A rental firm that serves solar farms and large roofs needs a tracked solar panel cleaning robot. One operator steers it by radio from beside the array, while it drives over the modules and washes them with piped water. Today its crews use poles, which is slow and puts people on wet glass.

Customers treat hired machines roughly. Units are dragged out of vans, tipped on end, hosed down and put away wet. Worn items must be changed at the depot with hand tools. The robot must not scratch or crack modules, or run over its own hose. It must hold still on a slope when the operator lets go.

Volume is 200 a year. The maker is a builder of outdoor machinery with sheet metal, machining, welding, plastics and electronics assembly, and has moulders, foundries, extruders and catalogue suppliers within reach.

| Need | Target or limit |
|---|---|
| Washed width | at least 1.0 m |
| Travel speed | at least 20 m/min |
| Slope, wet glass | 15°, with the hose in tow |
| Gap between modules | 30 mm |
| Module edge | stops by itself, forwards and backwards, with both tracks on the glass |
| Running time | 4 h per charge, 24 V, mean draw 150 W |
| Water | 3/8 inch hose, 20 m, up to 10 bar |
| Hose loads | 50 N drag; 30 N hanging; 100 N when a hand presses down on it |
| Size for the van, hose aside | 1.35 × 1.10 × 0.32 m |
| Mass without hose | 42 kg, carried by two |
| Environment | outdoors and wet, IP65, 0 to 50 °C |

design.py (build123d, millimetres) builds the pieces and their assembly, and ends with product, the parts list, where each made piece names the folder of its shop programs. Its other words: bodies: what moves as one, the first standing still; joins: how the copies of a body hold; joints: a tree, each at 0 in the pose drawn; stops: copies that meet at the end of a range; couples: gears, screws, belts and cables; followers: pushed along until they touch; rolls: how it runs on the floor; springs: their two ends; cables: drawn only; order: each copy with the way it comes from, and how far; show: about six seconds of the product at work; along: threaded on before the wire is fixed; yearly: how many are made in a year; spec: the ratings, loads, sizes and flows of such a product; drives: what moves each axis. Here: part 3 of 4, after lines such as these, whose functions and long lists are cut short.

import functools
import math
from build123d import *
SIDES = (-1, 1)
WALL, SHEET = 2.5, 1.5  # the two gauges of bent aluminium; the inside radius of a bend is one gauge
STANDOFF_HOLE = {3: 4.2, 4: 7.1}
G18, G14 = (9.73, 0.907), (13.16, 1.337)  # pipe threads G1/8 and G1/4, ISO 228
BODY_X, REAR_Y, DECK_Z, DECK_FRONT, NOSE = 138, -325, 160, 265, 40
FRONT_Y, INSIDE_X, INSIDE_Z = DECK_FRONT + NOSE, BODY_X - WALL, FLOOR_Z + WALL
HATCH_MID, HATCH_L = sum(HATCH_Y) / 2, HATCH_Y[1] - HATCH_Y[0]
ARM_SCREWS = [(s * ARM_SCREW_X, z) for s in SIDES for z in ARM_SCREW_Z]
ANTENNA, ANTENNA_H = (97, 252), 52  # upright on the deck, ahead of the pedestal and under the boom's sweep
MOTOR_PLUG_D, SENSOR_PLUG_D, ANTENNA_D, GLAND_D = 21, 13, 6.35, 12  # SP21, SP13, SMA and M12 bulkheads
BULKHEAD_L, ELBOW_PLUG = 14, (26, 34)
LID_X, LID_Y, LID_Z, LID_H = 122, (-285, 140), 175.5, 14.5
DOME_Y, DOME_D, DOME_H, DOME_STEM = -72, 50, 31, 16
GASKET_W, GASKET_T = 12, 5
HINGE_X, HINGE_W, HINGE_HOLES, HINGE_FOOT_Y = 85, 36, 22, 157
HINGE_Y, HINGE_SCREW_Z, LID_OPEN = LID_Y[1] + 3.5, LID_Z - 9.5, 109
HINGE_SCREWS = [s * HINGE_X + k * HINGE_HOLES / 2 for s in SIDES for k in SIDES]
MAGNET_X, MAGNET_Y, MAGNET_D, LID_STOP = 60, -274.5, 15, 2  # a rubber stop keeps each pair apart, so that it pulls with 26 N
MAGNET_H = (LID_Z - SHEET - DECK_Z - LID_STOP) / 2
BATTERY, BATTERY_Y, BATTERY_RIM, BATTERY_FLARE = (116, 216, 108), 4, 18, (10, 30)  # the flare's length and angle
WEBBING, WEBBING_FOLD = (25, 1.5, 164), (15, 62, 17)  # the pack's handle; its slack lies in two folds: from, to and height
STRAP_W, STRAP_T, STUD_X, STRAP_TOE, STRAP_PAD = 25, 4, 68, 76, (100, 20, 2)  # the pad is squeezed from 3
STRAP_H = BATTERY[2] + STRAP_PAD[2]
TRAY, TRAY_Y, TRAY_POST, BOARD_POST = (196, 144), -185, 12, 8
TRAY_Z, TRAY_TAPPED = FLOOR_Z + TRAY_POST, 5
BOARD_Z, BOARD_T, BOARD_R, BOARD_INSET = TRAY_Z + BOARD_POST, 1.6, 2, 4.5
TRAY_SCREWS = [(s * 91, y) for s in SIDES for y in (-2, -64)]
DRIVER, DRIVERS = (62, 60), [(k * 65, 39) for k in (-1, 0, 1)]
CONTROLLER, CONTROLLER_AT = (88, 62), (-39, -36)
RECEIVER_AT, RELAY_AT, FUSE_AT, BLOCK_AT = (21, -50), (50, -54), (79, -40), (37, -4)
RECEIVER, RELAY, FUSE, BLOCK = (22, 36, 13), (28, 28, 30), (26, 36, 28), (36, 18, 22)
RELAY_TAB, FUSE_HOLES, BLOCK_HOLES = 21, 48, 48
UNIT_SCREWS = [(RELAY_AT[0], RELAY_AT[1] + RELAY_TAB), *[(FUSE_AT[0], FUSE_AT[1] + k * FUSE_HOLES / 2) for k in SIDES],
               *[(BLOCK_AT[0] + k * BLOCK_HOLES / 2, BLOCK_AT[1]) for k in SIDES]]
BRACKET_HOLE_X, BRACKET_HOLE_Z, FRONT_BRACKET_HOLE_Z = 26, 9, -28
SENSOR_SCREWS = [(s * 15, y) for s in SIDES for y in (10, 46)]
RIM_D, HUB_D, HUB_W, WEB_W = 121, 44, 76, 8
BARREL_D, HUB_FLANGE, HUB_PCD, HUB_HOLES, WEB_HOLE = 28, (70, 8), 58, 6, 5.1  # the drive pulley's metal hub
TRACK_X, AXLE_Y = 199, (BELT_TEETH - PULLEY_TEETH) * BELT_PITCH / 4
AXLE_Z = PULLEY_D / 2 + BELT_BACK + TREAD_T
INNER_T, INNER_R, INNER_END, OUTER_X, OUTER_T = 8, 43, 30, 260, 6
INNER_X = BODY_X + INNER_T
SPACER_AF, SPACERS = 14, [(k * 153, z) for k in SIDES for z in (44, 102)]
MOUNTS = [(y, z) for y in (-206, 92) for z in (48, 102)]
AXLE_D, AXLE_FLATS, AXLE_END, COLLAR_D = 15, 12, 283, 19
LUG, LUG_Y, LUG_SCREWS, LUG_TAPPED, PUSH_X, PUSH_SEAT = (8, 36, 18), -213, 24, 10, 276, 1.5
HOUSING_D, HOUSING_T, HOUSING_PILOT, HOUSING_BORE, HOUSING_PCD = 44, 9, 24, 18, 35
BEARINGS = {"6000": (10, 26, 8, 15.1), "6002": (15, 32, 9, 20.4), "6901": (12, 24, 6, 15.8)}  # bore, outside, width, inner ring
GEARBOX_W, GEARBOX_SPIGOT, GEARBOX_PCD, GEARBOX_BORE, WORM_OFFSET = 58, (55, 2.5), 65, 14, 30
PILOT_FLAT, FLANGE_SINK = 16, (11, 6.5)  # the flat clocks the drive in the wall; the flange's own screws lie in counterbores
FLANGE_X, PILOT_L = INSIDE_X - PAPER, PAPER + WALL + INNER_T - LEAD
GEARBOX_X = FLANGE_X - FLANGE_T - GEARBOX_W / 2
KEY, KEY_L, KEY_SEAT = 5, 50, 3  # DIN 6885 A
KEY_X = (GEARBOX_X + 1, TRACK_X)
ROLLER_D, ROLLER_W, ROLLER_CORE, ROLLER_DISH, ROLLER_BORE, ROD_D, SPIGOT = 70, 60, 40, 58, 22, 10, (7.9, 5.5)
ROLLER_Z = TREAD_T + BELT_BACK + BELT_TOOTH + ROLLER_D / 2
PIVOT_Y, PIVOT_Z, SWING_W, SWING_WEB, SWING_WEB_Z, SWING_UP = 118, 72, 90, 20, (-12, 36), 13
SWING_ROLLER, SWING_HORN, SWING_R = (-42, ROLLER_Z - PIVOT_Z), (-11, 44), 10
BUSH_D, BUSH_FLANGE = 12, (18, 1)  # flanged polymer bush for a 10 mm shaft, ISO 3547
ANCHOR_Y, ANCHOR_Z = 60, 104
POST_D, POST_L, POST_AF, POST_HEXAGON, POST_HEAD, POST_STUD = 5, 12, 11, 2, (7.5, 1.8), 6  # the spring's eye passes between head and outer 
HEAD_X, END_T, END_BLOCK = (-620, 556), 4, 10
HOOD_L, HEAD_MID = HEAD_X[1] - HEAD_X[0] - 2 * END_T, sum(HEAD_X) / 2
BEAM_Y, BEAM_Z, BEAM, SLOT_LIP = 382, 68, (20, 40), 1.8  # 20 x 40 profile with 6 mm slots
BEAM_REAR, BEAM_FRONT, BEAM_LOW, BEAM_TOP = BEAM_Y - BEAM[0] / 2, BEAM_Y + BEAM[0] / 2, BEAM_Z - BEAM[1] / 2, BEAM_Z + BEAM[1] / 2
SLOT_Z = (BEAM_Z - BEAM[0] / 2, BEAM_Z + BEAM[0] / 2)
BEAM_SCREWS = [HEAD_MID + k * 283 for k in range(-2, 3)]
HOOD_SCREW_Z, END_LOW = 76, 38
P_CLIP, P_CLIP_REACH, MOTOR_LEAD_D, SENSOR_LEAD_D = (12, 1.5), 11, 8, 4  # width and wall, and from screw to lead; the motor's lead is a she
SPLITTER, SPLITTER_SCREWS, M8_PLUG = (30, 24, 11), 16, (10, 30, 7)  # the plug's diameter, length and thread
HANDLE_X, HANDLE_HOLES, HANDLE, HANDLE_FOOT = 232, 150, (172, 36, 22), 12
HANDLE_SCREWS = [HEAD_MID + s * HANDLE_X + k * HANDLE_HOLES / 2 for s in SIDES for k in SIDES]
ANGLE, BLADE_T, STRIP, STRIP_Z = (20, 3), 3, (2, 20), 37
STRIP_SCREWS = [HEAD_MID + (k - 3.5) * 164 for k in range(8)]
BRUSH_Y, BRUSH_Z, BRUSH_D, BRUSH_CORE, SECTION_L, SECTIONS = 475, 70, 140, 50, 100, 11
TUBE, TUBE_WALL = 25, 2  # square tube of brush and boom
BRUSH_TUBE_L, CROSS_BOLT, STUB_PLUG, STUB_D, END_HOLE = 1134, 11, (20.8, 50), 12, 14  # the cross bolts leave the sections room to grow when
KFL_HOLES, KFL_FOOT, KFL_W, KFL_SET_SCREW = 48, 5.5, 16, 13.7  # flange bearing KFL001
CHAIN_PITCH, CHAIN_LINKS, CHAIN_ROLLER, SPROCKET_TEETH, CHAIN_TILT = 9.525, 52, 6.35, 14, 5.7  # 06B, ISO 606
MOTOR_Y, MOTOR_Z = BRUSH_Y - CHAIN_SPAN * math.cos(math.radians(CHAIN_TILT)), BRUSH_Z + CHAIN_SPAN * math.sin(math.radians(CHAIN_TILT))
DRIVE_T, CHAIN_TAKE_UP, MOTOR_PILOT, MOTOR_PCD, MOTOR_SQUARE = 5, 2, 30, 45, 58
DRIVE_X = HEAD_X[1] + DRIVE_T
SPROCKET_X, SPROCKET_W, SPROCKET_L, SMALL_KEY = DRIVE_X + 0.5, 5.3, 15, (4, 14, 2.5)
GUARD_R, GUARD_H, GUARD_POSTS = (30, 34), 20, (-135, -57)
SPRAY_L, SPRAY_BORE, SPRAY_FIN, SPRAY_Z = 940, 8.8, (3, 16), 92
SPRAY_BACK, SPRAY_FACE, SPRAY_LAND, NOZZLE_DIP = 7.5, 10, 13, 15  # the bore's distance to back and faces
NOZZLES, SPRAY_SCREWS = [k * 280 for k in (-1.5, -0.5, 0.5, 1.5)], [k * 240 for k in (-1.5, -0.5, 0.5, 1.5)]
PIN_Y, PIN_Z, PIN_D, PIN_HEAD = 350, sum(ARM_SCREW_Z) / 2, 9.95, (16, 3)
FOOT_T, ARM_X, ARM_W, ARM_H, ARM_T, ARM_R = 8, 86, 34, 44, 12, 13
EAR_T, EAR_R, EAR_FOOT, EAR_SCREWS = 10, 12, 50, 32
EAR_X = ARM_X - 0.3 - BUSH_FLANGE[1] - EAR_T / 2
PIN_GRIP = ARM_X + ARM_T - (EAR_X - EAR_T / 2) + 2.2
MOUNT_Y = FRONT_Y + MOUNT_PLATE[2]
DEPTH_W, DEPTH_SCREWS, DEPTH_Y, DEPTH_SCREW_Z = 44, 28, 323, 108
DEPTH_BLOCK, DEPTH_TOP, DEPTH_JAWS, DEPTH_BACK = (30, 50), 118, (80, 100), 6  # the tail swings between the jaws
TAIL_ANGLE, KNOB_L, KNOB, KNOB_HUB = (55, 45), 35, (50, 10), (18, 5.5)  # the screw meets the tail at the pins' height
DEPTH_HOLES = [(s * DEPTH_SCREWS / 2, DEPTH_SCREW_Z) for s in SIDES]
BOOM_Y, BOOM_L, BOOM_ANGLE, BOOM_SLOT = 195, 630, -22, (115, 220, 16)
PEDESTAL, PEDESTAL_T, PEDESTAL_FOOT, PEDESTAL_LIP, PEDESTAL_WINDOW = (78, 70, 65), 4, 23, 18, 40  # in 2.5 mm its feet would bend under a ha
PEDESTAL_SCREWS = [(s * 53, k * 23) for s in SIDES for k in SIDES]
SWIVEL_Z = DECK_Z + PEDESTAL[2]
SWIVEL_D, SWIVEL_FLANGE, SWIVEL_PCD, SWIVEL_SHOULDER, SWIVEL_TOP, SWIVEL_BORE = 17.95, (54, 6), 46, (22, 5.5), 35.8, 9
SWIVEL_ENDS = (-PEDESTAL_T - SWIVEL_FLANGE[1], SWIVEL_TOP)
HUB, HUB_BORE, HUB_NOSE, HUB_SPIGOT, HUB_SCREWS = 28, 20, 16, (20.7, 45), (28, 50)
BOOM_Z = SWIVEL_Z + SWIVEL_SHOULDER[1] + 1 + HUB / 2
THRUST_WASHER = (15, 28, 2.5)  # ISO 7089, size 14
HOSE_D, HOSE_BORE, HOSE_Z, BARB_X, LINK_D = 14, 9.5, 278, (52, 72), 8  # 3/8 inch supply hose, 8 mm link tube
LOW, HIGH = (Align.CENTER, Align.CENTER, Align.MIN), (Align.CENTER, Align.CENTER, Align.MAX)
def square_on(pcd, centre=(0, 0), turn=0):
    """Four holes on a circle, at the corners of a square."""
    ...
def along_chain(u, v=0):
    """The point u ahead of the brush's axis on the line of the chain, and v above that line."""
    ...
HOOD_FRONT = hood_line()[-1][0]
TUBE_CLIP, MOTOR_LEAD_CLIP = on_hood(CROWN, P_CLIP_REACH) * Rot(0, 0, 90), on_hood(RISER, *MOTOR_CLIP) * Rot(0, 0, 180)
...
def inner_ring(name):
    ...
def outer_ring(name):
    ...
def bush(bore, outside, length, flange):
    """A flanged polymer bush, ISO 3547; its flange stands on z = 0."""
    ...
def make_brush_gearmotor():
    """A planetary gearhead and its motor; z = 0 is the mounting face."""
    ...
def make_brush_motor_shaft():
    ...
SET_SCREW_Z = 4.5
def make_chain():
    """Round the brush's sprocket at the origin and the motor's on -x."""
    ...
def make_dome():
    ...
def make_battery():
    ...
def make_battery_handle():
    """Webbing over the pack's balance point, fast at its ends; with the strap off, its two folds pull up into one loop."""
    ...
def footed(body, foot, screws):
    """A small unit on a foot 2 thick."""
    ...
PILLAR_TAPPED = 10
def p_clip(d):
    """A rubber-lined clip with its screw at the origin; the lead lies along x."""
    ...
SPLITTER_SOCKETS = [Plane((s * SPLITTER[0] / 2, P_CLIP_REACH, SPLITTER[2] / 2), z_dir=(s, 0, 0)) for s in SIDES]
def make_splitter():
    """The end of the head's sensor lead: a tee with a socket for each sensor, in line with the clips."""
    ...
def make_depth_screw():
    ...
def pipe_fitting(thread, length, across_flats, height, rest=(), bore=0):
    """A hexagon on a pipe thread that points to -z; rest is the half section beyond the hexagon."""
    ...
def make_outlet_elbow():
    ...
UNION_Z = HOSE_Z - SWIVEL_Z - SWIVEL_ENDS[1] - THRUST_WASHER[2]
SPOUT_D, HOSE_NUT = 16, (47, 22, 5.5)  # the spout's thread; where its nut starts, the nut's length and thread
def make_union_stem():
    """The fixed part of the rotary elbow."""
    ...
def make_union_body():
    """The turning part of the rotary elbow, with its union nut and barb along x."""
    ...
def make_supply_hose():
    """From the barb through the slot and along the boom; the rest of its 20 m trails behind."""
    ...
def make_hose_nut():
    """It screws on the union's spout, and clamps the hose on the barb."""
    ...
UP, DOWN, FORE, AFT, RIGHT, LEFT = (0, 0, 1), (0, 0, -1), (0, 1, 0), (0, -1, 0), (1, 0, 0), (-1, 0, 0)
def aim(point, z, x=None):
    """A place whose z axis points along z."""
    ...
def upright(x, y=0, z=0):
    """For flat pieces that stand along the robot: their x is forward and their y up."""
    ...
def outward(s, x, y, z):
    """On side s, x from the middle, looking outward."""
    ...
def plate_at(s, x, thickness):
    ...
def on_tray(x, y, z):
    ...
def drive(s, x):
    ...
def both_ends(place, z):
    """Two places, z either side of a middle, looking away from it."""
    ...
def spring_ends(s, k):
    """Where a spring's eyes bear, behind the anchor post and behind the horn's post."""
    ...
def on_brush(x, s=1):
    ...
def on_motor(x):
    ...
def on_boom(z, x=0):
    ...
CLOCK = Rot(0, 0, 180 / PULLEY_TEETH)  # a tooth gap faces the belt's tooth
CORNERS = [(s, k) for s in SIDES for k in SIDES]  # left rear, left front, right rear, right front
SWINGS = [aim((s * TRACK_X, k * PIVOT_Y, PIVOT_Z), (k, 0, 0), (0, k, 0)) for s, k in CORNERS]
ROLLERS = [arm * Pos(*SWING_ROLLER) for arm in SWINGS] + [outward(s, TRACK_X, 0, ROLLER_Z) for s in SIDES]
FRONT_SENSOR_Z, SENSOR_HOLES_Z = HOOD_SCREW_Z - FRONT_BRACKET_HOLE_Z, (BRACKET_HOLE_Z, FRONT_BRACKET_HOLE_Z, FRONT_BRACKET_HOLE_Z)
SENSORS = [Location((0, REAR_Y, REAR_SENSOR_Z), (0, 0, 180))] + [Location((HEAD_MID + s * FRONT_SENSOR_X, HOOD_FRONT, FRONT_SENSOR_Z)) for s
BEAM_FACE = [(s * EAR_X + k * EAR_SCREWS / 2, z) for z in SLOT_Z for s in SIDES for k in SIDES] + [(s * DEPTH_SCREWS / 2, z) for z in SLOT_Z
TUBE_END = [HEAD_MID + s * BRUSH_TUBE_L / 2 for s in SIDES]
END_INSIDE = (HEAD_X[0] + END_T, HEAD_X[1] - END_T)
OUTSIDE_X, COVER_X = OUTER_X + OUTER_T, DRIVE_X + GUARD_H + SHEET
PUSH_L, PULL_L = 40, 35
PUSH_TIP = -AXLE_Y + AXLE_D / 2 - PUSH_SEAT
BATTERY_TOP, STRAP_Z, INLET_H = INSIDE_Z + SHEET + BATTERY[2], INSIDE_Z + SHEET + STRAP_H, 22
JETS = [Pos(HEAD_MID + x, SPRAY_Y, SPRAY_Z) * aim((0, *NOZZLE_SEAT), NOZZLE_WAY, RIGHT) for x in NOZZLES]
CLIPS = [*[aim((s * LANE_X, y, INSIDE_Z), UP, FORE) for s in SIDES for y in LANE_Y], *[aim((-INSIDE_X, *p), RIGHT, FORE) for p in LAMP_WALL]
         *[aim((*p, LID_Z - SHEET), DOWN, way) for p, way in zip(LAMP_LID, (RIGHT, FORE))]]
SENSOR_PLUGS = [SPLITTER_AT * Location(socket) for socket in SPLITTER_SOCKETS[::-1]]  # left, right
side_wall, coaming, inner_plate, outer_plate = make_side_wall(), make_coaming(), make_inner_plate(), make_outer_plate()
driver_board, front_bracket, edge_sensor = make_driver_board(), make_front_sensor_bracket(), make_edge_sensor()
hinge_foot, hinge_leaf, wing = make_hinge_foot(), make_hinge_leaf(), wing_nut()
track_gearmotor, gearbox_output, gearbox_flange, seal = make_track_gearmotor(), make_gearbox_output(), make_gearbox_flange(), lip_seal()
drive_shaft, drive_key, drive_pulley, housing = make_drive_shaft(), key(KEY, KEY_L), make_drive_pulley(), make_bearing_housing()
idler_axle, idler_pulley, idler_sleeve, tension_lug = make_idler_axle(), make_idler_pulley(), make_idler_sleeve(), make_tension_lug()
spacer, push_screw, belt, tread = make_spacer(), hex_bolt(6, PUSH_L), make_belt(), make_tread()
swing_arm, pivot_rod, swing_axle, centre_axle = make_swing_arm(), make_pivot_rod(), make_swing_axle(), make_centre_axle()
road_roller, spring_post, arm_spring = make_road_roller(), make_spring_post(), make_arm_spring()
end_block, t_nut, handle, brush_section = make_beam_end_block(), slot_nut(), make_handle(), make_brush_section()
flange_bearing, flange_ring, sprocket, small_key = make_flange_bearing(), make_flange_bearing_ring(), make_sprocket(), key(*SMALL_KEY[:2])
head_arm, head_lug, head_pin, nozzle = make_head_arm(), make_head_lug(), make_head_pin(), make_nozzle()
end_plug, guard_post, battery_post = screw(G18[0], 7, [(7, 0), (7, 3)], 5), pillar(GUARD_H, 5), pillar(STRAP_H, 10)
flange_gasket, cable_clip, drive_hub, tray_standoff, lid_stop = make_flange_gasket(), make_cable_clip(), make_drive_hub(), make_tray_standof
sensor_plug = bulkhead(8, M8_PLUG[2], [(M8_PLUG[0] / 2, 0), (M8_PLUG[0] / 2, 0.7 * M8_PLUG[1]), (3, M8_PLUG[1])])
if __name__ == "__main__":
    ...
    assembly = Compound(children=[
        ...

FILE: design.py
        aim((*ANTENNA, DECK_Z - WALL), DOWN) * nut(ANTENNA_D, 8, 2),  # Antenna nut-1
        SENSORS[0] * make_sensor_bracket(),  # Sensor bracket-1
        *[place * front_bracket for place in SENSORS[1:]],  # Front sensor bracket
        *[place * Pos(0, 0, -SHEET) * edge_sensor for place in SENSORS],  # Edge sensor
        *[place * Pos(*p) * button(3, 6) for place in SENSORS for p in SENSOR_SCREWS],  # Sensor screw
        *[place * aim((s * BRACKET_HOLE_X, SHEET, z), FORE) * button(4, 8) for place, z in zip(SENSORS, SENSOR_HOLES_Z) for s in SIDES],  # Bracket screw with thread lock
        *[place * cable_clip for place in CLIPS],  # Cable clip

        on_tray(0, 0, TRAY_Z) * make_board_tray(),  # Board tray-1
        *[on_tray(*p, TRAY_Z) * ring(3, STANDOFF_HOLE[3], BOARD_POST) for p in BOARD_SCREWS],  # Board standoff
        *[on_tray(*p, TRAY_Z) * Rot(180, 0, 0) * clinch_nut(4) for p in UNIT_SCREWS],  # Clinch nut M4
        *[on_tray(*p, BOARD_Z) * driver_board for p in DRIVERS],  # Motor driver board
        on_tray(*CONTROLLER_AT, BOARD_Z) * make_controller_board(),  # Controller board-1
        *[on_tray(*p, BOARD_Z + BOARD_T) * button(3, 6) for p in BOARD_SCREWS],  # Board screw
        on_tray(*RECEIVER_AT, TRAY_Z + SHEET) * Box(*RECEIVER, align=LOW),  # Radio receiver-1
        on_tray(*RELAY_AT, TRAY_Z + SHEET) * footed(RELAY, (14, 16, 0, RELAY_TAB - 1), [(0, RELAY_TAB)]),  # Main relay-1
        on_tray(*FUSE_AT, TRAY_Z + SHEET) * footed(FUSE, (14, 58, 0, 0), [(0, k * FUSE_HOLES / 2) for k in SIDES]),  # Fuse holder-1
        on_tray(*BLOCK_AT, TRAY_Z + SHEET) * footed(BLOCK, (58, 14, 0, 0), [(k * BLOCK_HOLES / 2, 0) for k in SIDES]),  # Distribution block-1
        *[on_tray(*p, TRAY_Z + SHEET + 2) * button(4, 8) for p in UNIT_SCREWS],  # Unit screw
        *[on_tray(*p, TRAY_Z + SHEET) * button(4, 6) for p in TRAY_SCREWS],  # Tray screw
        Location((0, BATTERY_Y, INSIDE_Z + SHEET)) * make_battery(),  # Battery-1
        Location((0, BATTERY_Y, BATTERY_TOP - WEBBING[1])) * make_battery_handle(),  # Battery handle-1
        *[aim((s * STUD_X, BATTERY_Y, STRAP_Z), DOWN, FORE) * battery_post for s in SIDES],  # Battery post
        Location((0, BATTERY_Y, STRAP_Z)) * make_battery_strap(),  # Battery strap-1
        Location((0, BATTERY_Y, BATTERY_TOP)) * Box(*STRAP_PAD, align=LOW),  # Strap pad-1
        *[Location((s * STUD_X, BATTERY_Y, STRAP_Z + STRAP_T), (0, 0, 90)) * wing for s in SIDES],  # Wing nut

        Location((0, 0, LID_Z)) * make_lid(),  # Lid-1
        Location((0, HATCH_MID, LID_Z - SHEET - GASKET_T)) * make_lid_gasket(),  # Lid gasket-1
        Location((0, DOME_Y, LID_Z)) * make_dome(),  # Signal lamp-1
        aim((0, DOME_Y, LID_Z - SHEET), DOWN) * nut(DOME_STEM, 19, 4),  # Lamp nut-1
        *[Location((s * MAGNET_X, MAGNET_Y, z)) * ring(0, MAGNET_D, MAGNET_H) for z in (DECK_Z, LID_Z - SHEET - MAGNET_H) for s in SIDES],  # Lid magnet
        *[Location((s * MAGNET_X, MAGNET_Y, LID_Z - SHEET - MAGNET_H)) * lid_stop for s in SIDES],  # Lid stop
        *[Location((s * HINGE_X, HINGE_Y, LID_Z)) * hinge_foot for s in SIDES],  # Hinge foot
        *[Location((s * HINGE_X, HINGE_Y, LID_Z)) * hinge_leaf for s in SIDES],  # Hinge leaf
        *[aim((x, LID_Y[1] - SHEET, HINGE_SCREW_Z), AFT) * clinch_nut(3) for x in HINGE_SCREWS],  # Clinch nut M3
        *[Location((x, HINGE_FOOT_Y, DECK_Z + SHEET)) * button(3, 6) for x in HINGE_SCREWS],  # Hinge screw with thread lock
        *[aim((x, LID_Y[1] + SHEET, HINGE_SCREW_Z), FORE) * button(3, 6) for x in HINGE_SCREWS],  # Hinge screw with thread lock

        *[plate_at(s, BODY_X, INNER_T) * inner_plate for s in SIDES],  # Inner plate
        *[outward(s, INNER_X, *p) * button(6, 16) for s in SIDES for p in MOUNTS],  # Mount screw
        *[outward(s, FLANGE_X, AXLE_Y, AXLE_Z) * gearbox_flange for s in SIDES],  # Gearbox flange
        *[outward(s, FLANGE_X, AXLE_Y, AXLE_Z) * flange_gasket for s in SIDES],  # Flange gasket
        *[outward(s, FLANGE_X - FLANGE_SINK[1], *p) * cap(6, 16) for s in SIDES for p in square_on(GEARBOX_PCD, (AXLE_Y, AXLE_Z))],  # Flange screw with thread lock
        *[upright(s * GEARBOX_X, AXLE_Y, AXLE_Z) * track_gearmotor for s in SIDES],  # Track gearmotor
        *[drive(s, GEARBOX_X) * gearbox_output for s in SIDES],  # Gearbox output
        *[outward(s, INNER_X, *p) * button(6, 20) for s in SIDES for p in WALL_SCREWS],  # Gearbox screw
        *[drive(s, 0) * drive_shaft for s in SIDES],  # Drive shaft
        *[drive(s, x) * Pos(d / 2 - KEY_SEAT, 0, 0) * drive_key for s in SIDES for x, d in zip(KEY_X, (GEARBOX_BORE, AXLE_D))],  # Drive key
        *[aim((s * (FLANGE_X + PILOT_L), AXLE_Y, AXLE_Z), (-s, 0, 0), FORE) * seal for s in SIDES],  # Shaft seal
        *[drive(s, TRACK_X) * drive_pulley for s in SIDES],  # Drive pulley
        *[drive(s, TRACK_X) * drive_hub for s in SIDES],  # Drive hub
        *[drive(s, TRACK_X + WEB_W / 2) * Pos(*p) * button(5, 16) for s in SIDES for p in WEB_SCREWS],  # Hub screw with thread lock
        *[outward(s, SHAFT_CLIP, AXLE_Y, AXLE_Z) * e_clip(12) for s in SIDES],  # Pulley clip
        *[outward(s, OUTER_X, AXLE_Y, AXLE_Z) * housing for s in SIDES],  # Bearing housing
        *[outward(s, OUTER_X - HOUSING_T, AXLE_Y, AXLE_Z) * inner_ring("6901") for s in SIDES],  # Drive bearing inner ring
        *[outward(s, OUTER_X - HOUSING_T, AXLE_Y, AXLE_Z) * outer_ring("6901") for s in SIDES],  # Drive bearing outer ring
        *[outward(s, OUTSIDE_X, *p) * button(4, 14) for s in SIDES for p in square_on(HOUSING_PCD, (AXLE_Y, AXLE_Z), 45)],  # Housing screw
        *[outward(s, 0, -AXLE_Y, AXLE_Z) * idler_axle for s in SIDES],  # Idler axle
        *[outward(s, TRACK_X, -AXLE_Y, AXLE_Z) * CLOCK * idler_pulley for s in SIDES],  # Idler pulley
        *[end * inner_ring("6002") for s in SIDES for end in both_ends(outward(s, TRACK_X, -AXLE_Y, AXLE_Z), HUB_W / 2 - BEARINGS["6002"][2])],  # Idler bearing inner ring
        *[end * outer_ring("6002") for s in SIDES for end in both_ends(outward(s, TRACK_X, -AXLE_Y, AXLE_Z), HUB_W / 2 - BEARINGS["6002"][2])],  # Idler bearing outer ring
        *[outward(s, TRACK_X + HUB_W / 2, -AXLE_Y, AXLE_Z) * idler_sleeve for s in SIDES],  # Idler sleeve
        *[outward(s, OUTSIDE_X, LUG_Y, AXLE_Z) * tension_lug for s in SIDES],  # Tension lug
        *[aim((s * OUTER_X, *p), (-s, 0, 0)) * button(4, 14) for s in SIDES for p in LUG_HOLES],  # Lug screw
        *[aim((s * PUSH_X, PUSH_TIP + PUSH_L, AXLE_Z), FORE, UP) * push_screw for s in SIDES],  # Outer tension screw
        *[aim((s * PUSH_X, LUG_Y + LUG[0] / 2, AXLE_Z), FORE, UP) * nut(6, 10, 3) for s in SIDES],  # Tension lock nut
        *[aim((s * (BODY_X + INNER_T / 2), -AXLE_Y - INNER_END, AXLE_Z), AFT) * cap(4, PULL_L) for s in SIDES],  # Inner tension screw
        *[outward(s, INNER_X, *p) * Rot(0, 0, 30) * spacer for s in SIDES for p in SPACERS],  # Spacer
        *[plate_at(s, OUTER_X, OUTER_T) * outer_plate for s in SIDES],  # Outer plate
        *[outward(s, OUTSIDE_X, *p) * button(6, 16) for s in SIDES for p in SPACERS + [(0, ROLLER_Z)]],  # Plate screw
        *[Location((s * TRACK_X, 0, AXLE_Z)) * belt for s in SIDES],  # Track belt
        *[Location((s * TRACK_X, 0, AXLE_Z)) * tread for s in SIDES],  # Track tread

        *[place * swing_arm for place in SWINGS],  # Swing arm

        *[end * bush(ROD_D, BUSH_D, 4, BUSH_FLANGE[0]) for place in SWINGS for end in both_ends(place, SWING_W / 2)],  # Arm bush
        *[outward(s, TRACK_X, k * PIVOT_Y, PIVOT_Z) * pivot_rod for s, k in CORNERS],  # Pivot rod
        *[end * e_clip(8) for place in SWINGS for end in both_ends(place, ARM_CLIP)],  # Arm clip
        *[place * swing_axle for place in ROLLERS[:4]],  # Swing axle
        *[end * button(6, 12) for place in ROLLERS[:4] for end in both_ends(place, SWING_W / 2)],  # Axle screw with thread lock
        *[place * centre_axle for place in ROLLERS[4:]],  # Centre axle
        *[place * road_roller for place in ROLLERS],  # Road roller
        *[end * inner_ring("6000") for place in ROLLERS for end in both_ends(place, ROLLER_CORE / 2 - BEARINGS["6000"][2])],  # Roller bearing inner ring
        *[end * outer_ring("6000") for place in ROLLERS for end in both_ends(place, ROLLER_CORE / 2 - BEARINGS["6000"][2])],  # Roller bearing outer ring
        *[end * e_clip(8) for place in ROLLERS for end in both_ends(place, ROLLER_CLIP)],  # Roller clip
        *[aim((s * (TRACK_X + SWING_W / 2 - WALL), k * (PIVOT_Y + SWING_HORN[0]), PIVOT_Z + SWING_HORN[1]), (-s, 0, 0)) * clinch_nut(5) for s, k in CORNERS],  # Clinch nut M5
        *[outward(s, TRACK_X + SWING_W / 2, k * (PIVOT_Y + SWING_HORN[0]), PIVOT_Z + SWING_HORN[1]) * spring_post for s, k in CORNERS],  # Spring post
        *[aim((s * OUTER_X, k * ANCHOR_Y, ANCHOR_Z), (-s, 0, 0), FORE) * spring_post for s, k in CORNERS],  # Spring post
        *[aim(a, b - a) * arm_spring for a, b in (spring_ends(s, k) for s, k in CORNERS)],  # Arm spring

        Location((0, 0, 0)) * make_hood(),  # Hood-1
        upright(HEAD_X[0]) * make_end_plate(),  # End plate-1
        upright(END_INSIDE[1]) * make_drive_end_plate(),  # Drive end plate-1
        *[aim((END_INSIDE[1], *p), LEFT) * clinch_nut(5) for p in DRIVE_SCREWS],  # Clinch nut M5
        Location((HEAD_MID, BEAM_Y, BEAM_Z)) * make_beam(),  # Beam-1
        *[aim((x, BEAM_Y, BEAM_Z), (-s, 0, 0), FORE) * end_block for s, x in zip(SIDES, END_INSIDE)],  # Beam end block
        *[aim((x, BEAM_Y, z), way, RIGHT) * t_nut for z, way in ((BEAM_TOP, UP), (BEAM_LOW, DOWN)) for x in BEAM_SCREWS],  # Slot nut
        *[aim((x, BEAM_REAR, z), AFT, RIGHT) * t_nut for x, z in BEAM_FACE],  # Slot nut
        *[Location((x, BEAM_Y, BEAM_TOP + SHEET)) * ring(5.3, 10, 1) for x in BEAM_SCREWS],  # Hood washer
        *[Location((x, BEAM_Y, BEAM_TOP + SHEET + 1)) * button(5, 8) for x in BEAM_SCREWS],  # Hood screw with thread lock
        *[aim((x, BEAM_Y, z), (s, 0, 0)) * button(5, 30) for s, x in zip(SIDES, HEAD_X) for z in SLOT_Z],  # Beam screw
        *[Location((HEAD_MID + s * HANDLE_X, BEAM_REAR, BEAM_Z)) * handle for s in SIDES],  # Carrying handle
        *[aim((x, BEAM_REAR - HANDLE_FOOT, BEAM_Z), AFT) * cap(5, 40) for x in HANDLE_SCREWS],  # Handle screw
        *[aim((x, BEAM_FRONT, BEAM_Z), FORE, RIGHT) * nut(5, 8, 4.7, 1.5) for x in HANDLE_SCREWS],  # Lock nut M5
        aim((HEAD_MID, BEAM_REAR, BEAM_LOW), FORE, RIGHT) * make_squeegee_angle(),  # Squeegee angle-1
        *[aim((x, BEAM_Y, BEAM_LOW - ANGLE[1]), DOWN) * button(5, 8) for x in BEAM_SCREWS],  # Angle screw with thread lock
        aim((HEAD_MID, BEAM_REAR, 0), AFT, RIGHT) * make_squeegee_blade(),  # Squeegee blade-1
        aim((HEAD_MID, BEAM_REAR - BLADE_T, STRIP_Z), AFT, RIGHT) * make_squeegee_strip(),  # Squeegee strip-1
        *[aim((x, BEAM_REAR - BLADE_T - STRIP[0], STRIP_Z), AFT) * button(4, 14) for x in STRIP_SCREWS],  # Strip screw
        *[aim((x, BEAM_REAR + ANGLE[1], STRIP_Z), FORE, RIGHT) * nut(4, 7, 3.2, 1.8) for x in STRIP_SCREWS],  # Lock nut M4
        Location((HEAD_MID, BRUSH_Y, BRUSH_Z), (-CHAIN_TILT, 0, 0)) * make_brush_tube(),  # Brush tube-1
        *[on_brush(HEAD_MID + (k - (SECTIONS - 1) / 2) * SECTION_L) * brush_section for k in range(SECTIONS)],  # Brush section
        on_brush(TUBE_END[0], -1) * make_free_stub(),  # Free stub shaft-1
        on_brush(TUBE_END[1]) * make_driven_stub(),  # Driven stub shaft-1
        *[on_brush(x - s * CROSS_BOLT) * aim((0, TUBE / 2, 0), FORE) * cap(5, 35) for s, x in zip(SIDES, TUBE_END)],  # Cross bolt
        *[on_brush(x - s * CROSS_BOLT) * aim((0, -TUBE / 2, 0), AFT, RIGHT) * nut(5, 8, 4.7, 1.5) for s, x in zip(SIDES, TUBE_END)],  # Lock nut M5
        *[on_brush(x, -s) * flange_bearing for s, x in zip(SIDES, END_INSIDE)],  # Brush bearing housing
        *[on_brush(x, -s) * flange_ring for s, x in zip(SIDES, END_INSIDE)],  # Brush bearing inner ring
        *[on_brush(x, -s) * aim((0, STUB_D / 2 + 4, KFL_SET_SCREW), FORE) * set_screw(4, 4) for s, x in zip(SIDES, END_INSIDE)],  # Bearing set screw
        *[aim((HEAD_X[0], *p), LEFT) * button(6, 20) for p in KFL_SCREWS],  # Free bearing screw
        *[aim((HEAD_X[1], *p), RIGHT) * button(6, 20) for p in KFL_SCREWS],  # Driven bearing screw
        *[aim((x - s * KFL_FOOT, *p), (-s, 0, 0), UP) * nut(6, 10, 5.2, 1.8) for s, x in zip(SIDES, END_INSIDE) for p in KFL_SCREWS],  # Lock nut M6
        upright(HEAD_X[1]) * make_drive_plate(),  # Drive plate-1
        *[aim((DRIVE_X, *p), RIGHT) * button(5, 12) for p in DRIVE_SCREWS],  # Drive plate screw
        upright(HEAD_X[1], MOTOR_Y, MOTOR_Z) * make_brush_gearmotor(),  # Brush gearmotor-1
        on_motor(HEAD_X[1]) * make_brush_motor_shaft(),  # Brush motor shaft-1
        *[aim((DRIVE_X, *p), RIGHT) * button(5, 12) for p in MOTOR_SCREWS],  # Motor screw
        *[place(SPROCKET_X) * sprocket for place in (on_motor, on_brush)],  # Sprocket
        *[place(SPROCKET_X + SPROCKET_L / 2 - 0.5) * Pos(STUB_D / 2 - SMALL_KEY[2], 0, 0) * small_key for place in (on_motor, on_brush)],  # Sprocket key
        *[place(SPROCKET_X + SET_SCREW_Z) * aim((0, STUB_D / 2 + 8, 0), FORE) * set_screw(5, 8) for place in (on_motor, on_brush)],  # Sprocket set screw
        on_brush(SPROCKET_X + SPROCKET_L - SPROCKET_W / 2) * make_chain(),  # Chain-1
        *[aim((DRIVE_X, *along_chain(u)), RIGHT) * guard_post for u in GUARD_POSTS],  # Guard post
        on_brush(DRIVE_X) * make_guard_band(),  # Guard band-1
        on_brush(DRIVE_X + GUARD_H) * make_guard_cover(),  # Guard cover-1
        *[aim((COVER_X, *along_chain(u)), RIGHT) * button(5, 8) for u in GUARD_POSTS],  # Guard screw with thread lock
        *[aim((x, HOOD_FRONT - SHEET, HOOD_SCREW_Z), AFT) * clinch_nut(4) for x in HOOD_NUTS],  # Clinch nut M4
        *[place * aim((0, 0, -SHEET), DOWN) * clinch_nut(4) for place in P_CLIPS + SPLITTER_HOLES],  # Clinch nut M4
        TUBE_CLIP * p_clip(LINK_D),  # Tube clip-1
        MOTOR_LEAD_CLIP * p_clip(MOTOR_LEAD_D),  # Motor lead clip-1
        *[place * p_clip(SENSOR_LEAD_D) for place in SENSOR_CLIPS],  # Sensor lead clip
        *[place * Pos(0, 0, P_CLIP[1]) * button(4, 8) for place in P_CLIPS],  # Clip screw with thread lock
        SPLITTER_AT * make_splitter(),  # Sensor lead splitter-1
        *[place * Pos(0, 0, SPLITTER[2]) * button(4, 16) for place in SPLITTER_HOLES],  # Splitter screw with thread lock
        *[place * sensor_plug for place in SENSOR_PLUGS],  # Edge sensor plug
        Location((HEAD_MID, SPRAY_Y, SPRAY_Z)) * make_spray_bar(),  # Spray bar-1
        *[aim((HEAD_MID + x, HOOD_FRONT + SPRAY_FIN[0], HOOD_SCREW_Z), FORE) * button(4, 8) for x in SPRAY_SCREWS],  # Spray bar screw
        *[aim((HEAD_MID + s * SPRAY_L / 2, SPRAY_Y, SPRAY_Z), (s, 0, 0), UP) * end_plug for s in SIDES],  # Spray bar plug
        *[place * nozzle for place in JETS],  # Fan nozzle
        Location((0, SPRAY_Y, SPRAY_Z + SPRAY_FACE)) * pipe_fitting(G18, 6, 14, 8, [(6.8, 8), (6.8, INLET_H - 4), (5.5, INLET_H - 4), (5.5, INLET_H - 2), (6.8, INLET_H - 2), (6.8, INLET_H)], 6),  # Inlet fitting-1

        aim((0, MOUNT_Y, 0), AFT, RIGHT) * make_mount_plate(),  # Mount plate-1
        *[outward(s, ARM_X, PIN_Y, PIN_Z) * head_arm for s in SIDES],  # Head arm
        *[aim((x, MOUNT_Y + FOOT_T, z), FORE) * cap(6, 20) for x, z in ARM_SCREWS],  # Head arm screw
        *[upright(s * EAR_X, PIN_Y, PIN_Z) * head_lug for s in SIDES],  # Head lug
        *[outward(s, EAR_X + EAR_T / 2, PIN_Y, PIN_Z) * bush(10, BUSH_D, 10, BUSH_FLANGE[0]) for s in SIDES],  # Lug bush
        *[aim((x, BEAM_REAR - FOOT_T, z), AFT) * ring(5.3, 10, 1) for x, z in BEAM_FACE],  # Head lug washer
        *[aim((x, BEAM_REAR - FOOT_T - 1, z), AFT) * cap(5, 14) for x, z in BEAM_FACE],  # Head lug screw
        *[outward(s, ARM_X + ARM_T, PIN_Y, PIN_Z) * head_pin for s in SIDES],  # Head pin
        *[outward(s, ARM_X + ARM_T - PIN_GRIP, PIN_Y, PIN_Z) * ring(10.5, 20, 2) for s in SIDES],  # Pin washer
        *[aim((s * (ARM_X + ARM_T - PIN_GRIP), PIN_Y, PIN_Z), (-s, 0, 0), DOWN) * e_clip(8) for s in SIDES],  # Pin clip
        Location((0, MOUNT_Y, DEPTH_TOP)) * make_depth_bracket(),  # Depth bracket-1
        *[aim((x, MOUNT_Y + DEPTH_BLOCK[0], z), FORE) * cap(6, 45) for x, z in DEPTH_HOLES],  # Depth bracket screw
        Location((0, BEAM_REAR, PIN_Z), (180, 0, 0)) * make_depth_tail(),  # Depth tail-1
        Location((0, DEPTH_Y, PIN_Z)) * make_depth_screw(),  # Depth screw-1
        Location((0, DEPTH_Y, DEPTH_TOP)) * nut(8, 13, 4),  # Depth lock nut-1

        Location((0, BOOM_Y, DECK_Z)) * make_pedestal(),  # Pedestal-1
        *[Location((x, BOOM_Y + y, DECK_Z + PEDESTAL_T)) * button(5, 12) for x, y in PEDESTAL_SCREWS],  # Pedestal screw with thread lock
        Location((0, BOOM_Y, SWIVEL_Z)) * make_swivel_post(),  # Swivel post-1
        *[Location((x, BOOM_Y + y, SWIVEL_Z)) * button(4, 10) for x, y in square_on(SWIVEL_PCD)],  # Swivel screw with thread lock
        aim((0, BOOM_Y, SWIVEL_Z + SWIVEL_ENDS[0]), DOWN, FORE) * make_outlet_elbow(),  # Outlet elbow-1
        on_boom(BOOM_Z) * make_boom_hub(),  # Boom hub-1
        *[end * bush(18, HUB_BORE, 12, 26) for end in both_ends(on_boom(BOOM_Z), HUB / 2)],  # Boom bush
        on_boom(BOOM_Z) * make_boom(),  # Boom-1
        *[on_boom(BOOM_Z - TUBE / 2, x) * Rot(180, 0, 0) * button(4, 10) for x in HUB_SCREWS],  # Boom screw with thread lock
        Location((0, BOOM_Y, SWIVEL_Z + SWIVEL_ENDS[1])) * ring(*THRUST_WASHER),  # Thrust washer-1
        Location((0, BOOM_Y, HOSE_Z - UNION_Z)) * make_union_stem(),  # Rotary union stem-1
        on_boom(HOSE_Z - UNION_Z) * make_union_body(),  # Rotary union body-1
        on_boom(BOOM_Z) * make_supply_hose(),  # Supply hose-1
        on_boom(HOSE_Z, HOSE_NUT[0]) * Rot(0, 90, 0) * make_hose_nut(),  # Hose nut-1
    ])


# ---------------------------------------------------------------- Product

def copies(name, *numbers):
    return [f"{name}-{n}" for n in numbers]


def run(name, first, last):
    return copies(name, *range(first, last + 1))


def nth(name, i, each=1, skip=0):
    """The copies of a piece that belong to the i-th side, arm or roller, counted from 0."""
    return run(name, skip + i * each + 1, skip + (i + 1) * each)


def made(material, finish, *names):
    return {name: {"folder": name.lower().replace(" ", "_"), "material": material, "finish": finish} for name in names}


def stainless(sizes):
    return {name: {"bought": size, "material": "stainless steel 304", "finish": "stainless steel"} for name, size in sizes.items()}


def unit(bought, finish, material, grams, *threads):
    return {"bought": bought, "finish": finish, "material": material, "grams": grams, **({"threads": list(threads)} if threads else {})}


def thread(male, d, pitch, z0, z1, at=(0, 0)):
    return {"male": male, "d": d, "pitch": pitch, "from": [*at, z0], "to": [*at, z1]}


def put(names, way, travel):
    return {"put": names, "from": list(way), "travel": travel}


def move(names, *path):
    return {"put": names, "path": [list(step) for step in path]}


def group(name, *steps):
    return {"group": name, "steps": list(steps)}


def first(*names):
    return {"put": list(names)}


def hinge(name, on, at, axis=LEFT, **more):
    return {"name": name, "type": "hinge", "on": on, "moves": name, "at": list(at), "axis": list(axis), **more}


def lead(d, *points, finish="black rubber", body="frame"):
    """A cable through points (x, y, z); a point may start with the name of its body, and end with a direction."""
    through = []
    for p in points:
        body, p = (p[0], p[1:]) if isinstance(p[0], str) else (body, p)
        through.append([body, list(p[:3]), *[list(way) for way in p[3:]]])
    return {"d": d, "finish": finish, "through": through}


AL5052, AL6061, AL6063, STEEL, ACETAL = "aluminium 5052-H32", "aluminium 6061-T6", "aluminium 6063-T6", "stainless steel 304", "acetal (POM)"
BLACK, BRIGHT, WHITE, BLACK_PLASTIC = "#161618 paint", "aluminium", "#e9eae4 plastic", "black plastic"
SIDE_NAMES = ("left", "right")
ARM_NAMES = [f"{side} {end} arm" for side in SIDE_NAMES for end in ("rear", "front")]
ROLLER_NAMES = [f"{side} {end} roller" for side in SIDE_NAMES for end in ("rear", "front")] + [f"{side} centre roller" for side in SIDE_NAMES]
TRACK_MOTOR = "worm gearmotor size 030, 60:1 self-locking gearbox, brushed DC motor 24 V 120 W 3000 rpm with EMI suppression"
BRUSH_MOTOR = "planetary gearmotor 12:1, brushed DC motor 24 V 150 W 3000 rpm with EMI suppression, IP65"
TRACK = "endless timing belt T10-1420, 10 mm pitch, 100 wide, steel cord, with guide rib and diamond rubber backing Shore A35"
UNION, HINGE, SWITCH = "rotary union elbow G1/4 with barb and clamping nut for 3/8 hose, 10 bar", "cranked torque hinge 36 mm, 0.6 N m, stainless", "rocker switch KCD4 24 V 16 A, lit, IP65"
KFL = "flange bearing unit KFL001, stainless"
PACK = "lithium-ion battery pack 24 V 26 Ah with BMS protection, thermistor, XT60 socket and webbing handle"

PIECES = {
    **made(AL5052, BLACK, "Hull", "Deck", "Deck doubler", "Side wall", "Coaming", "Sensor bracket", "Front sensor bracket", "Hood", "End plate", "Drive end plate"),
    **made(AL5052, BRIGHT, "Battery tray", "Battery strap", "Board tray", "Swing arm", "Guard band", "Guard cover"),
    **made(AL6061, BRIGHT, "Outer plate", "Spacer", "Tension lug", "Bearing housing", "Gearbox flange", "Idler sleeve", "Drive plate",
           "Mount plate", "Head arm", "Head lug", "Depth bracket", "Depth tail", "Boom hub", "Drive hub", "Beam end block"),
    **made(AL6063, BRIGHT, "Beam", "Squeegee angle", "Brush tube", "Spray bar", "Boom"),
    **made(STEEL, "stainless steel", "Drive shaft", "Idler axle", "Swing axle", "Centre axle", "Pivot rod", "Spring post", "Arm spring",
           "Free stub shaft", "Driven stub shaft", "Head pin", "Swivel post"),
    **made(ACETAL, WHITE, "Drive pulley", "Idler pulley", "Road roller"),
    **made(AL5052, "#ffb800 paint", "Lid"),
    **made("foam", "black rubber", "Lid gasket"),  # soft closed-cell EPDM, 14 kPa at a quarter's squeeze
    **made("card", "#4f7a62 plastic", "Flange gasket"),  # oil-proofed gasket paper
    **made(STEEL, BLACK, "Pedestal"),
    **made(AL6061, BLACK, "Inner plate"),
    **made(AL6063, BLACK, "Squeegee strip"),
    **made("silicone", "#aebfcc plastic", "Squeegee blade"),
    **made("FR4", "green plastic", "Motor driver board", "Controller board"),
    # Each screw that passes the hull's skin, each tension screw and each pipe thread goes in with sealing thread lock.
    **stainless({
        "Blanking screw": "ISO7380 M6x8", "Sensor screw": "ISO7380 M3x6", "Bracket screw with thread lock": "ISO7380 M4x8",
        "Board screw": "ISO7380 M3x6", "Unit screw": "ISO7380 M4x8", "Tray screw": "ISO7380 M4x6", "Hinge screw with thread lock": "ISO7380 M3x6",
        "Mount screw": "ISO7380 M6x16", "Gearbox screw": "ISO7380 M6x20", "Housing screw": "ISO7380 M4x14", "Lug screw": "ISO7380 M4x14",
        "Outer tension screw": f"ISO4017 M6x{PUSH_L}", "Inner tension screw": f"ISO4762 M4x{PULL_L}", "Plate screw": "ISO7380 M6x16",
        "Axle screw with thread lock": "ISO7380 M6x12", "Hood screw with thread lock": "ISO7380 M5x8", "Beam screw": "ISO7380 M5x30",
        "Handle screw": "ISO4762 M5x40", "Angle screw with thread lock": "ISO7380 M5x8", "Strip screw": "ISO7380 M4x14",
        "Cross bolt": "ISO4762 M5x35", "Free bearing screw": "ISO7380 M6x20", "Driven bearing screw": "ISO7380 M6x20",
        "Motor screw": "ISO7380 M5x12", "Guard screw with thread lock": "ISO7380 M5x8", "Spray bar screw": "ISO7380 M4x8",
        "Head arm screw": "ISO4762 M6x20", "Head lug screw": "ISO4762 M5x14", "Pedestal screw with thread lock": "ISO7380 M5x12",
        "Flange screw with thread lock": "ISO4762 M6x16", "Hub screw with thread lock": "ISO7380 M5x16", "Drive plate screw": "ISO7380 M5x12",
        "Clip screw with thread lock": "ISO7380 M4x8", "Splitter screw with thread lock": "ISO7380 M4x16", "Depth bracket screw": "ISO4762 M6x45",
        "Swivel screw with thread lock": "ISO7380 M4x10", "Lock nut M4": "ISO10511 M4", "Boom screw with thread lock": "ISO7380 M4x10", "Bearing set screw": "ISO4026 M4x4",
        "Sprocket set screw": "ISO4026 M5x8", "Lock nut M5": "ISO7040 M5", "Lock nut M6": "ISO7040 M6", "Tension lock nut": "ISO4035 M6",
        "Depth lock nut": "ISO4035 M8", "Wing nut": "DIN315 M5", "Pin washer": "ISO7089 M10", "Thrust washer": "ISO7089 M14",
        "Hood washer": "ISO7089 M5", "Head lug washer": "ISO7089 M5", "Pulley clip": "DIN6799 12", "Arm clip": "DIN6799 8",
        "Roller clip": "DIN6799 8", "Pin clip": "DIN6799 8", "Clinch nut M3": "CLINCH M3", "Clinch nut M4": "CLINCH M4",
        "Clinch nut M5": "CLINCH M5", "Clinch nut M6": "CLINCH M6",
        "Board standoff": f"STANDOFF M3x{BOARD_POST}", "Strap stud": "STUD M5x12", "Drive bearing inner ring": "BEARING 6901-2RS",
        "Drive bearing outer ring": "BEARING 6901-2RS", "Idler bearing inner ring": "BEARING 6002-2RS", "Idler bearing outer ring": "BEARING 6002-2RS",
        "Roller bearing inner ring": "BEARING 6000-2RS", "Roller bearing outer ring": "BEARING 6000-2RS",
    }),
    "Lid magnet": {"bought": f"MAGNET {MAGNET_D}x{MAGNET_H:g}"}, "Lid stop": {"bought": f"FOOT {MAGNET_D}x{LID_STOP}"},
    "Tray standoff": unit(f"blind self-clinching standoff M4x{TRAY_POST}, stainless", "stainless steel", STEEL, 3, thread(False, 4, 0.7, TRAY_POST, TRAY_POST - TRAY_TAPPED)),
    "Cable gland": {"bought": "GLAND M12", "finish": BLACK_PLASTIC},
    "Vent plug": unit("membrane vent plug M12", BLACK_PLASTIC, "PA6", 3, thread(True, GLAND_D, 1.5, 0, -8)),
    "Gland nut": unit("gland lock nut M12x1.5", BLACK_PLASTIC, "PA6", 1, thread(False, GLAND_D, 1.5, 0, 4)),
    "Head plug": unit("circular connector SP21, 2 poles, 30 A, IP68, socket with its keyed elbow plug", BLACK_PLASTIC, "PA6", 45, thread(True, MOTOR_PLUG_D, 1, 0, -BULKHEAD_L)),
    "Head plug nut": unit("panel nut of connector SP21", BLACK_PLASTIC, "PA6", 2, thread(False, MOTOR_PLUG_D, 1, 0, 4)),
    "Sensor plug": unit("circular connector SP13, 4 poles, 5 A, IP68, socket with its keyed elbow plug", BLACK_PLASTIC, "PA6", 18, thread(True, SENSOR_PLUG_D, 1, 0, -BULKHEAD_L)),
    "Sensor plug nut": unit("panel nut of connector SP13", BLACK_PLASTIC, "PA6", 1, thread(False, SENSOR_PLUG_D, 1, 0, 4)),
    "Sensor lead splitter": unit("moulded tee on a 4-core lead, with two M8 sockets of 3 poles, IP67", BLACK_PLASTIC, "TPU", 14,
                                 *[{"male": False, "d": 8, "pitch": 1, "from": list(socket.origin), "to": list(socket.offset(-M8_PLUG[2] - 1).origin)} for socket in SPLITTER_SOCKETS]),
    "Edge sensor plug": unit("M8 plug, 3 poles, IP67, moulded on the sensor's lead", BLACK_PLASTIC, "TPU", 5, thread(True, 8, 1, 0, -M8_PLUG[2])),
    "Cable clip": unit("self-adhesive cable clip 14 x 14, weatherproof", BLACK_PLASTIC, "PA6", 1),
    **{name: unit(f"P-clip {d} mm, DIN 3016, stainless with rubber lining", BLACK_PLASTIC, STEEL, 4)
       for name, d in (("Tube clip", LINK_D), ("Motor lead clip", MOTOR_LEAD_D), ("Sensor lead clip", SENSOR_LEAD_D))},
    "Antenna": unit("2.4 GHz stub antenna on a sealed SMA bulkhead", BLACK_PLASTIC, "TPE", 10, thread(True, ANTENNA_D, 0.706, 0, -9)),
    "Antenna nut": unit("SMA bulkhead nut", "stainless steel", STEEL, 0.4, thread(False, ANTENNA_D, 0.706, 0, 2)),
    "Main switch": unit(SWITCH, BLACK_PLASTIC, "PA6", 16), "Main switch rocker": unit(SWITCH, "#e01424 plastic", "PC", 3),
    "Battery meter": unit("battery meter 24 V with display and two buttons, snap-in, IP65", "#10161c plastic", "PC", 22),
    "Edge sensor": unit("ultrasonic edge sensor 5 V, IP67", BLACK_PLASTIC, "ASA", 35, *[thread(False, 3, 0.5, 0, -7, p) for p in SENSOR_SCREWS]),
    "Radio receiver": unit("radio receiver 2.4 GHz, 5 V, serial output with failsafe", BLACK_PLASTIC, "ABS", 12),
    "Main relay": unit("relay 24 V 40 A with coil diode", BLACK_PLASTIC, "PA6", 38),
    "Fuse holder": unit("blade fuse block, 2 ways, with fuses 30 A and 3 A", BLACK_PLASTIC, "PA6", 34),
    "Distribution block": unit("distribution block, 3 poles, 60 A", "grey plastic", "PA6", 45),
    "Battery": unit(PACK, "#1f4f9c plastic", "ABS", 3900), "Battery handle": unit(PACK, BLACK_PLASTIC, "fabric", 6),
    "Strap pad": unit("self-adhesive EPDM foam tape 20 x 3", "black rubber", "foam", 1),
    "Battery post": unit(f"hexagon spacer M5x{STRAP_H}, male and female", BRIGHT, AL6061, 17, thread(True, 5, 0.8, 0, -10), thread(False, 5, 0.8, STRAP_H, STRAP_H - PILLAR_TAPPED)),
    "Signal lamp": unit("LED signal lamp 24 V 1 W, dome 50, M16, IP67", "#f1efe8 plastic", "PC", 35, thread(True, DOME_STEM, 1.5, 0, -10)),
    "Lamp nut": unit("lock nut M16x1.5", BLACK_PLASTIC, "PA6", 2, thread(False, DOME_STEM, 1.5, 0, 4)),
    "Hinge foot": unit(HINGE, "blackened steel", STEEL, 16), "Hinge leaf": unit(HINGE, "blackened steel", STEEL, 7),
    "Track gearmotor": unit(TRACK_MOTOR, "#8f98a3 paint", "aluminium A380", 2150,
                            *[thread(False, 6, 1, k * GEARBOX_W / 2, k * (GEARBOX_W / 2 - 13), p) for k in SIDES for p in square_on(GEARBOX_PCD)]),
    "Gearbox output": unit(TRACK_MOTOR, "steel", "steel C45", 290),
    "Drive key": unit(f"parallel key DIN 6885 A {KEY}x{KEY}x{KEY_L}", "stainless steel", STEEL, 10),
    "Sprocket key": unit(f"parallel key DIN 6885 A 4x4x{SMALL_KEY[1]}", "stainless steel", STEEL, 1.5),
    "Shaft seal": unit("radial shaft seal 18x28x7, stainless garter", "black rubber", "rubber NBR", 5),
    "Track belt": unit(TRACK, "#dcdcc8 plastic", "TPU", 650), "Track tread": unit(TRACK, "black rubber", "rubber EPDM", 520),
    "Arm bush": unit("flanged polymer bush 10x12x4", "dark grey plastic", ACETAL, 0.5),
    "Lug bush": unit("flanged polymer bush 10x12x10", "dark grey plastic", ACETAL, 0.7),
    "Boom bush": unit("flanged polymer bush 18x20x12", "dark grey plastic", ACETAL, 1.4),
    "Slot nut": unit("sliding nut M5 for slot 6", "stainless steel", STEEL, 3, thread(False, 5, 0.8, -0.6, -5.6)),
    "Carrying handle": unit("bridge handle, nylon, 150 centres", "#f4d000 plastic", "PA6-GF30", 60),
    "Brush section": unit("roller brush section 140 x 100, nylon bristles 0.25 on a black PP core with square bore 25", "#24262b plastic", "PP", 130),
    "Brush bearing housing": unit(KFL, "stainless steel", STEEL, 70),
    "Brush bearing inner ring": unit(KFL, "stainless steel", STEEL, 18, {"male": False, "d": 4, "pitch": 0.7, "from": [0, 9.5, KFL_SET_SCREW], "to": [0, STUB_D / 2, KFL_SET_SCREW]}),
    "Brush gearmotor": unit(BRUSH_MOTOR, "stainless steel", AL6061, 1700, *[thread(False, 5, 0.8, 0, -10, p) for p in square_on(MOTOR_PCD)]),
    "Brush motor shaft": unit(BRUSH_MOTOR, "steel", STEEL, 50),
    "Sprocket": unit("sprocket 06B, 14 teeth, bore 12 with keyway", "stainless steel", STEEL, 85, {"male": False, "d": 5, "pitch": 0.8, "from": [0, 15, SET_SCREW_Z], "to": [0, STUB_D / 2, SET_SCREW_Z]}),
    "Chain": unit(f"roller chain 06B-1, {CHAIN_LINKS} links, stainless", "stainless steel", STEEL, 200),
    "Guard post": unit(f"hexagon spacer M5x{GUARD_H}, male and female", "stainless steel", STEEL, 8, thread(True, 5, 0.8, 0, -5), thread(False, 5, 0.8, GUARD_H, GUARD_H - PILLAR_TAPPED)),
    "Spray bar plug": unit("socket plug G1/8 with seal, DIN 908", BRIGHT, AL6061, 2.5, thread(True, *G18, 0, -7)),
    "Fan nozzle": unit("flat fan nozzle G1/8, 110 degrees, 1.8 mm", "#2c6fc4 plastic", ACETAL, 2, thread(True, *G18, 0, -6)),
    "Inlet fitting": unit(f"push-in fitting G1/8 for {LINK_D} mm tube", "#2c3f8c plastic", ACETAL, 6, thread(True, *G18, 0, -6)),
    "Outlet elbow": unit(f"push-in elbow G1/4 for {LINK_D} mm tube", "brass", "brass CW617N", 30, thread(True, *G14, 0, -8)),
    "Depth screw": unit(f"star knob screw M8x{KNOB_L}, knob {KNOB[0]}, stainless, greased", BLACK_PLASTIC, STEEL, 42, thread(True, 8, 1.25, 0, KNOB_L)),
    "Rotary union stem": unit(UNION, "brass", "brass CW617N", 20, thread(True, *G14, 0, -10)), "Rotary union body": unit(UNION, "brass", "brass CW617N", 110, {"male": True, "d": SPOUT_D, "pitch": 1, "from": [HOSE_NUT[0] - 1, 0, UNION_Z], "to": [BARB_X[0], 0, UNION_Z]}),
    "Supply hose": {**unit("water hose 3/8 inch, 20 bar", "#f07818 plastic", "TPE", 80), "tube": HOSE_D},
    "Hose nut": unit(UNION, "brass", "brass CW617N", 47, thread(False, SPOUT_D, 1, 0, HOSE_NUT[2])),
}
PIECES["Spacer"]["threads"] = [thread(True, 6, 1, -RELIEF[6][1], -SPACER_STUD)]
for name in ("Pivot rod", "Centre axle"):
    PIECES[name]["threads"] = [thread(True, 6, 1, ROD_ENDS[0] - RELIEF[6][1], ROD_ENDS[0] - SPACER_STUD)]
PIECES["Spring post"]["threads"] = [thread(True, 5, 0.8, -RELIEF[5][1], -POST_STUD)]
PIECES["Inner plate"]["threads"] = [thread(False, 6, 1, 0, INNER_T, p) for p in STUD_HOLES]
PIECES["Depth bracket"]["threads"] = [thread(False, 8, 1.25, 0, DEPTH_JAWS[1] - DEPTH_TOP, (0, DEPTH_Y - MOUNT_Y))]
PIECES["Outer plate"]["threads"] = [thread(False, 5, 0.8, 0, OUTER_T, p) for p in ANCHORS]

BRUSH_COPIES = ["Brush tube-1", *run("Brush section", 1, SECTIONS), "Free stub shaft-1", "Driven stub shaft-1", *run("Cross bolt", 1, 2), *run("Lock nut M5", 5, 6),
                *run("Brush bearing inner ring", 1, 2), *run("Bearing set screw", 1, 2), "Sprocket-2", "Sprocket key-2", "Sprocket set screw-2"]
HEAD_COUNTS = {"Hood": 1, "End plate": 1, "Drive end plate": 1, "Beam": 1, "Beam end block": 2, "Slot nut": 22, "Hood screw with thread lock": 5, "Hood washer": 5, "Beam screw": 4, "Carrying handle": 2, "Handle screw": 4, "Lock nut M5": 4,
               "Squeegee angle": 1, "Angle screw with thread lock": 5, "Squeegee blade": 1, "Squeegee strip": 1, "Strip screw": 8, "Brush bearing housing": 2, "Free bearing screw": 2,
               "Driven bearing screw": 2, "Lock nut M6": 4, "Drive plate": 1, "Brush gearmotor": 1, "Motor screw": 4, "Chain": 1, "Guard post": 2, "Guard band": 1,
               "Guard cover": 1, "Guard screw with thread lock": 2, "Spray bar": 1, "Spray bar screw": 4, "Spray bar plug": 2, "Fan nozzle": 4, "Inlet fitting": 1, "Head lug": 2,
               "Lug bush": 2, "Head lug washer": 12, "Head lug screw": 12, "Depth tail": 1, "Lock nut M4": 8, "Front sensor bracket": 2, "Drive plate screw": 4, "Tube clip": 1,
               "Motor lead clip": 1, "Sensor lead clip": 7, "Clip screw with thread lock": 9, "Sensor lead splitter": 1, "Splitter screw with thread lock": 2, "Edge sensor plug": 2}

BODIES = {
    "frame": ["Hull-1"],
    **{f"{side} track": [*nth("Gearbox output", i), *nth("Drive shaft", i), *nth("Drive key", i, 2), *nth("Drive pulley", i), *nth("Pulley clip", i),
                         *nth("Drive hub", i), *nth("Hub screw with thread lock", i, HUB_HOLES), *nth("Drive bearing inner ring", i)] for i, side in enumerate(SIDE_NAMES)},
    **{f"{side} idler": [*nth("Idler pulley", i), *nth("Idler bearing outer ring", i, 2)] for i, side in enumerate(SIDE_NAMES)},
    **{name: [*nth("Swing arm", i), *nth("Arm bush", i, 2), *nth("Swing axle", i), *nth("Axle screw with thread lock", i, 2), *nth("Roller bearing inner ring", i, 2),
              *nth("Roller clip", i, 2), *nth("Clinch nut M5", i, 1, 4), *nth("Spring post", i)] for i, name in enumerate(ARM_NAMES)},
    **{name: [*nth("Road roller", i), *nth("Roller bearing outer ring", i, 2)] for i, name in enumerate(ROLLER_NAMES)},
    "head": [*[c for name, n in HEAD_COUNTS.items() for c in run(name, 1, n)], *run("Clinch nut M4", 8, 26), *run("Clinch nut M5", 9, 12), *run("Edge sensor", 2, 3),
             *run("Sensor screw", 5, 12), *run("Bracket screw with thread lock", 3, 6)],
    "brush motor": ["Brush motor shaft-1", "Sprocket-1", "Sprocket key-1", "Sprocket set screw-1"],
    "brush": BRUSH_COPIES,
    "depth": ["Depth screw-1"], "depth lock": ["Depth lock nut-1"],
    "boom": ["Boom hub-1", *run("Boom bush", 1, 2), "Boom-1", *run("Boom screw with thread lock", 1, 2), "Rotary union body-1", "Supply hose-1", "Hose nut-1"],
    "lid": ["Lid-1", "Lid gasket-1", "Signal lamp-1", "Lamp nut-1", *run("Lid magnet", 3, 4), *run("Lid stop", 1, 2), *run("Hinge leaf", 1, 2), *run("Clinch nut M3", 5, 8),
            *run("Hinge screw with thread lock", 5, 8), *run("Cable clip", 7, 8)],
}


def joined(how, piece, *others):
    return [[other, piece, how] for other in others]


JOINS = [
    # TIG seams; those of the body and the coaming run all round, watertight
    *joined("weld", "Hull-1", "Side wall-1", "Side wall-2", "Deck-1"), *joined("weld", "Deck-1", "Side wall-1", "Side wall-2", "Coaming-1", "Coaming-2", "Deck doubler-1"),
    *joined("weld", "Coaming-1", "Coaming-2"), *joined("weld", "Hood-1", "End plate-1", "Drive end plate-1"), *joined("weld", "Guard cover-1", "Guard band-1"),
    *joined("press", "Hull-1", *run("Clinch nut M6", 1, 4), *run("Clinch nut M4", 1, 2), *run("Tray standoff", 1, 4), *run("Strap stud", 1, 2)),
    *joined("press", "Deck-1", *run("Clinch nut M6", 5, 10), *run("Clinch nut M3", 1, 4)), *joined("press", "Deck doubler-1", *run("Clinch nut M5", 1, 4)),
    *joined("press", "Board tray-1", *run("Board standoff", 1, 16), *run("Clinch nut M4", 3, 7)),
    *joined("press", "Lid-1", *run("Clinch nut M3", 5, 8)), *joined("press", "Hood-1", *run("Clinch nut M4", 8, 26)),
    *joined("press", "Drive end plate-1", *run("Clinch nut M5", 9, 12)), *joined("press", "Boom hub-1", *run("Boom bush", 1, 2)),
    *joined("snap", "Hull-1", "Main switch-1", "Battery meter-1"),
    *joined("glue", "Lid-1", "Lid gasket-1", *run("Lid magnet", 3, 4), *run("Cable clip", 7, 8)), *joined("glue", "Deck-1", *run("Lid magnet", 1, 2)),
    *joined("glue", "Board tray-1", "Radio receiver-1"), *joined("glue", "Battery strap-1", "Strap pad-1"),
    *joined("glue", "Hull-1", *run("Cable clip", 1, 4)), *joined("glue", "Side wall-1", *run("Cable clip", 5, 6)),
    *joined("glue", "Lid magnet-3", "Lid stop-1"), *joined("glue", "Lid magnet-4", "Lid stop-2"),
    *joined("glue", "Gearbox flange-1", "Flange gasket-1"), *joined("glue", "Gearbox flange-2", "Flange gasket-2"),
    *joined("glue", "Brush tube-1", "Free stub shaft-1", "Driven stub shaft-1"),
    *joined("press", "Rotary union body-1", "Supply hose-1"),
]
for i in range(2):
    for piece, others in (("Side wall", nth("Clinch nut M6", i, 4, 10)), ("Gearbox flange", nth("Shaft seal", i)),
                          ("Drive shaft", nth("Drive bearing inner ring", i)), ("Idler pulley", nth("Idler bearing outer ring", i, 2)),
                          ("Head lug", nth("Lug bush", i))):
        JOINS += joined("press", *nth(piece, i), *others)
for i in range(4):
    JOINS += joined("press", *nth("Swing arm", i), *nth("Arm bush", i, 2), *nth("Clinch nut M5", i, 1, 4))
for i in range(6):
    JOINS += joined("press", *nth("Road roller", i), *nth("Roller bearing outer ring", i, 2))


def bearing_steps(name, i, ways):
    return [put([f"{name} bearing {ring} ring-{2 * i + k + 1}" for ring in ("inner", "outer")], way, 60) for k, way in enumerate(ways)]


def roller_steps(i, axle, s):
    """A roller with its bearings, axle and clips; its second end looks toward s."""
    return [first(*nth("Road roller", i)), *bearing_steps("Roller", i, [(-s, 0, 0), (s, 0, 0)]), put([axle], (s, 0, 0), 120),
            put(nth("Roller clip", i, 2), (0, -s if i < 4 else -1, 0), 13)]
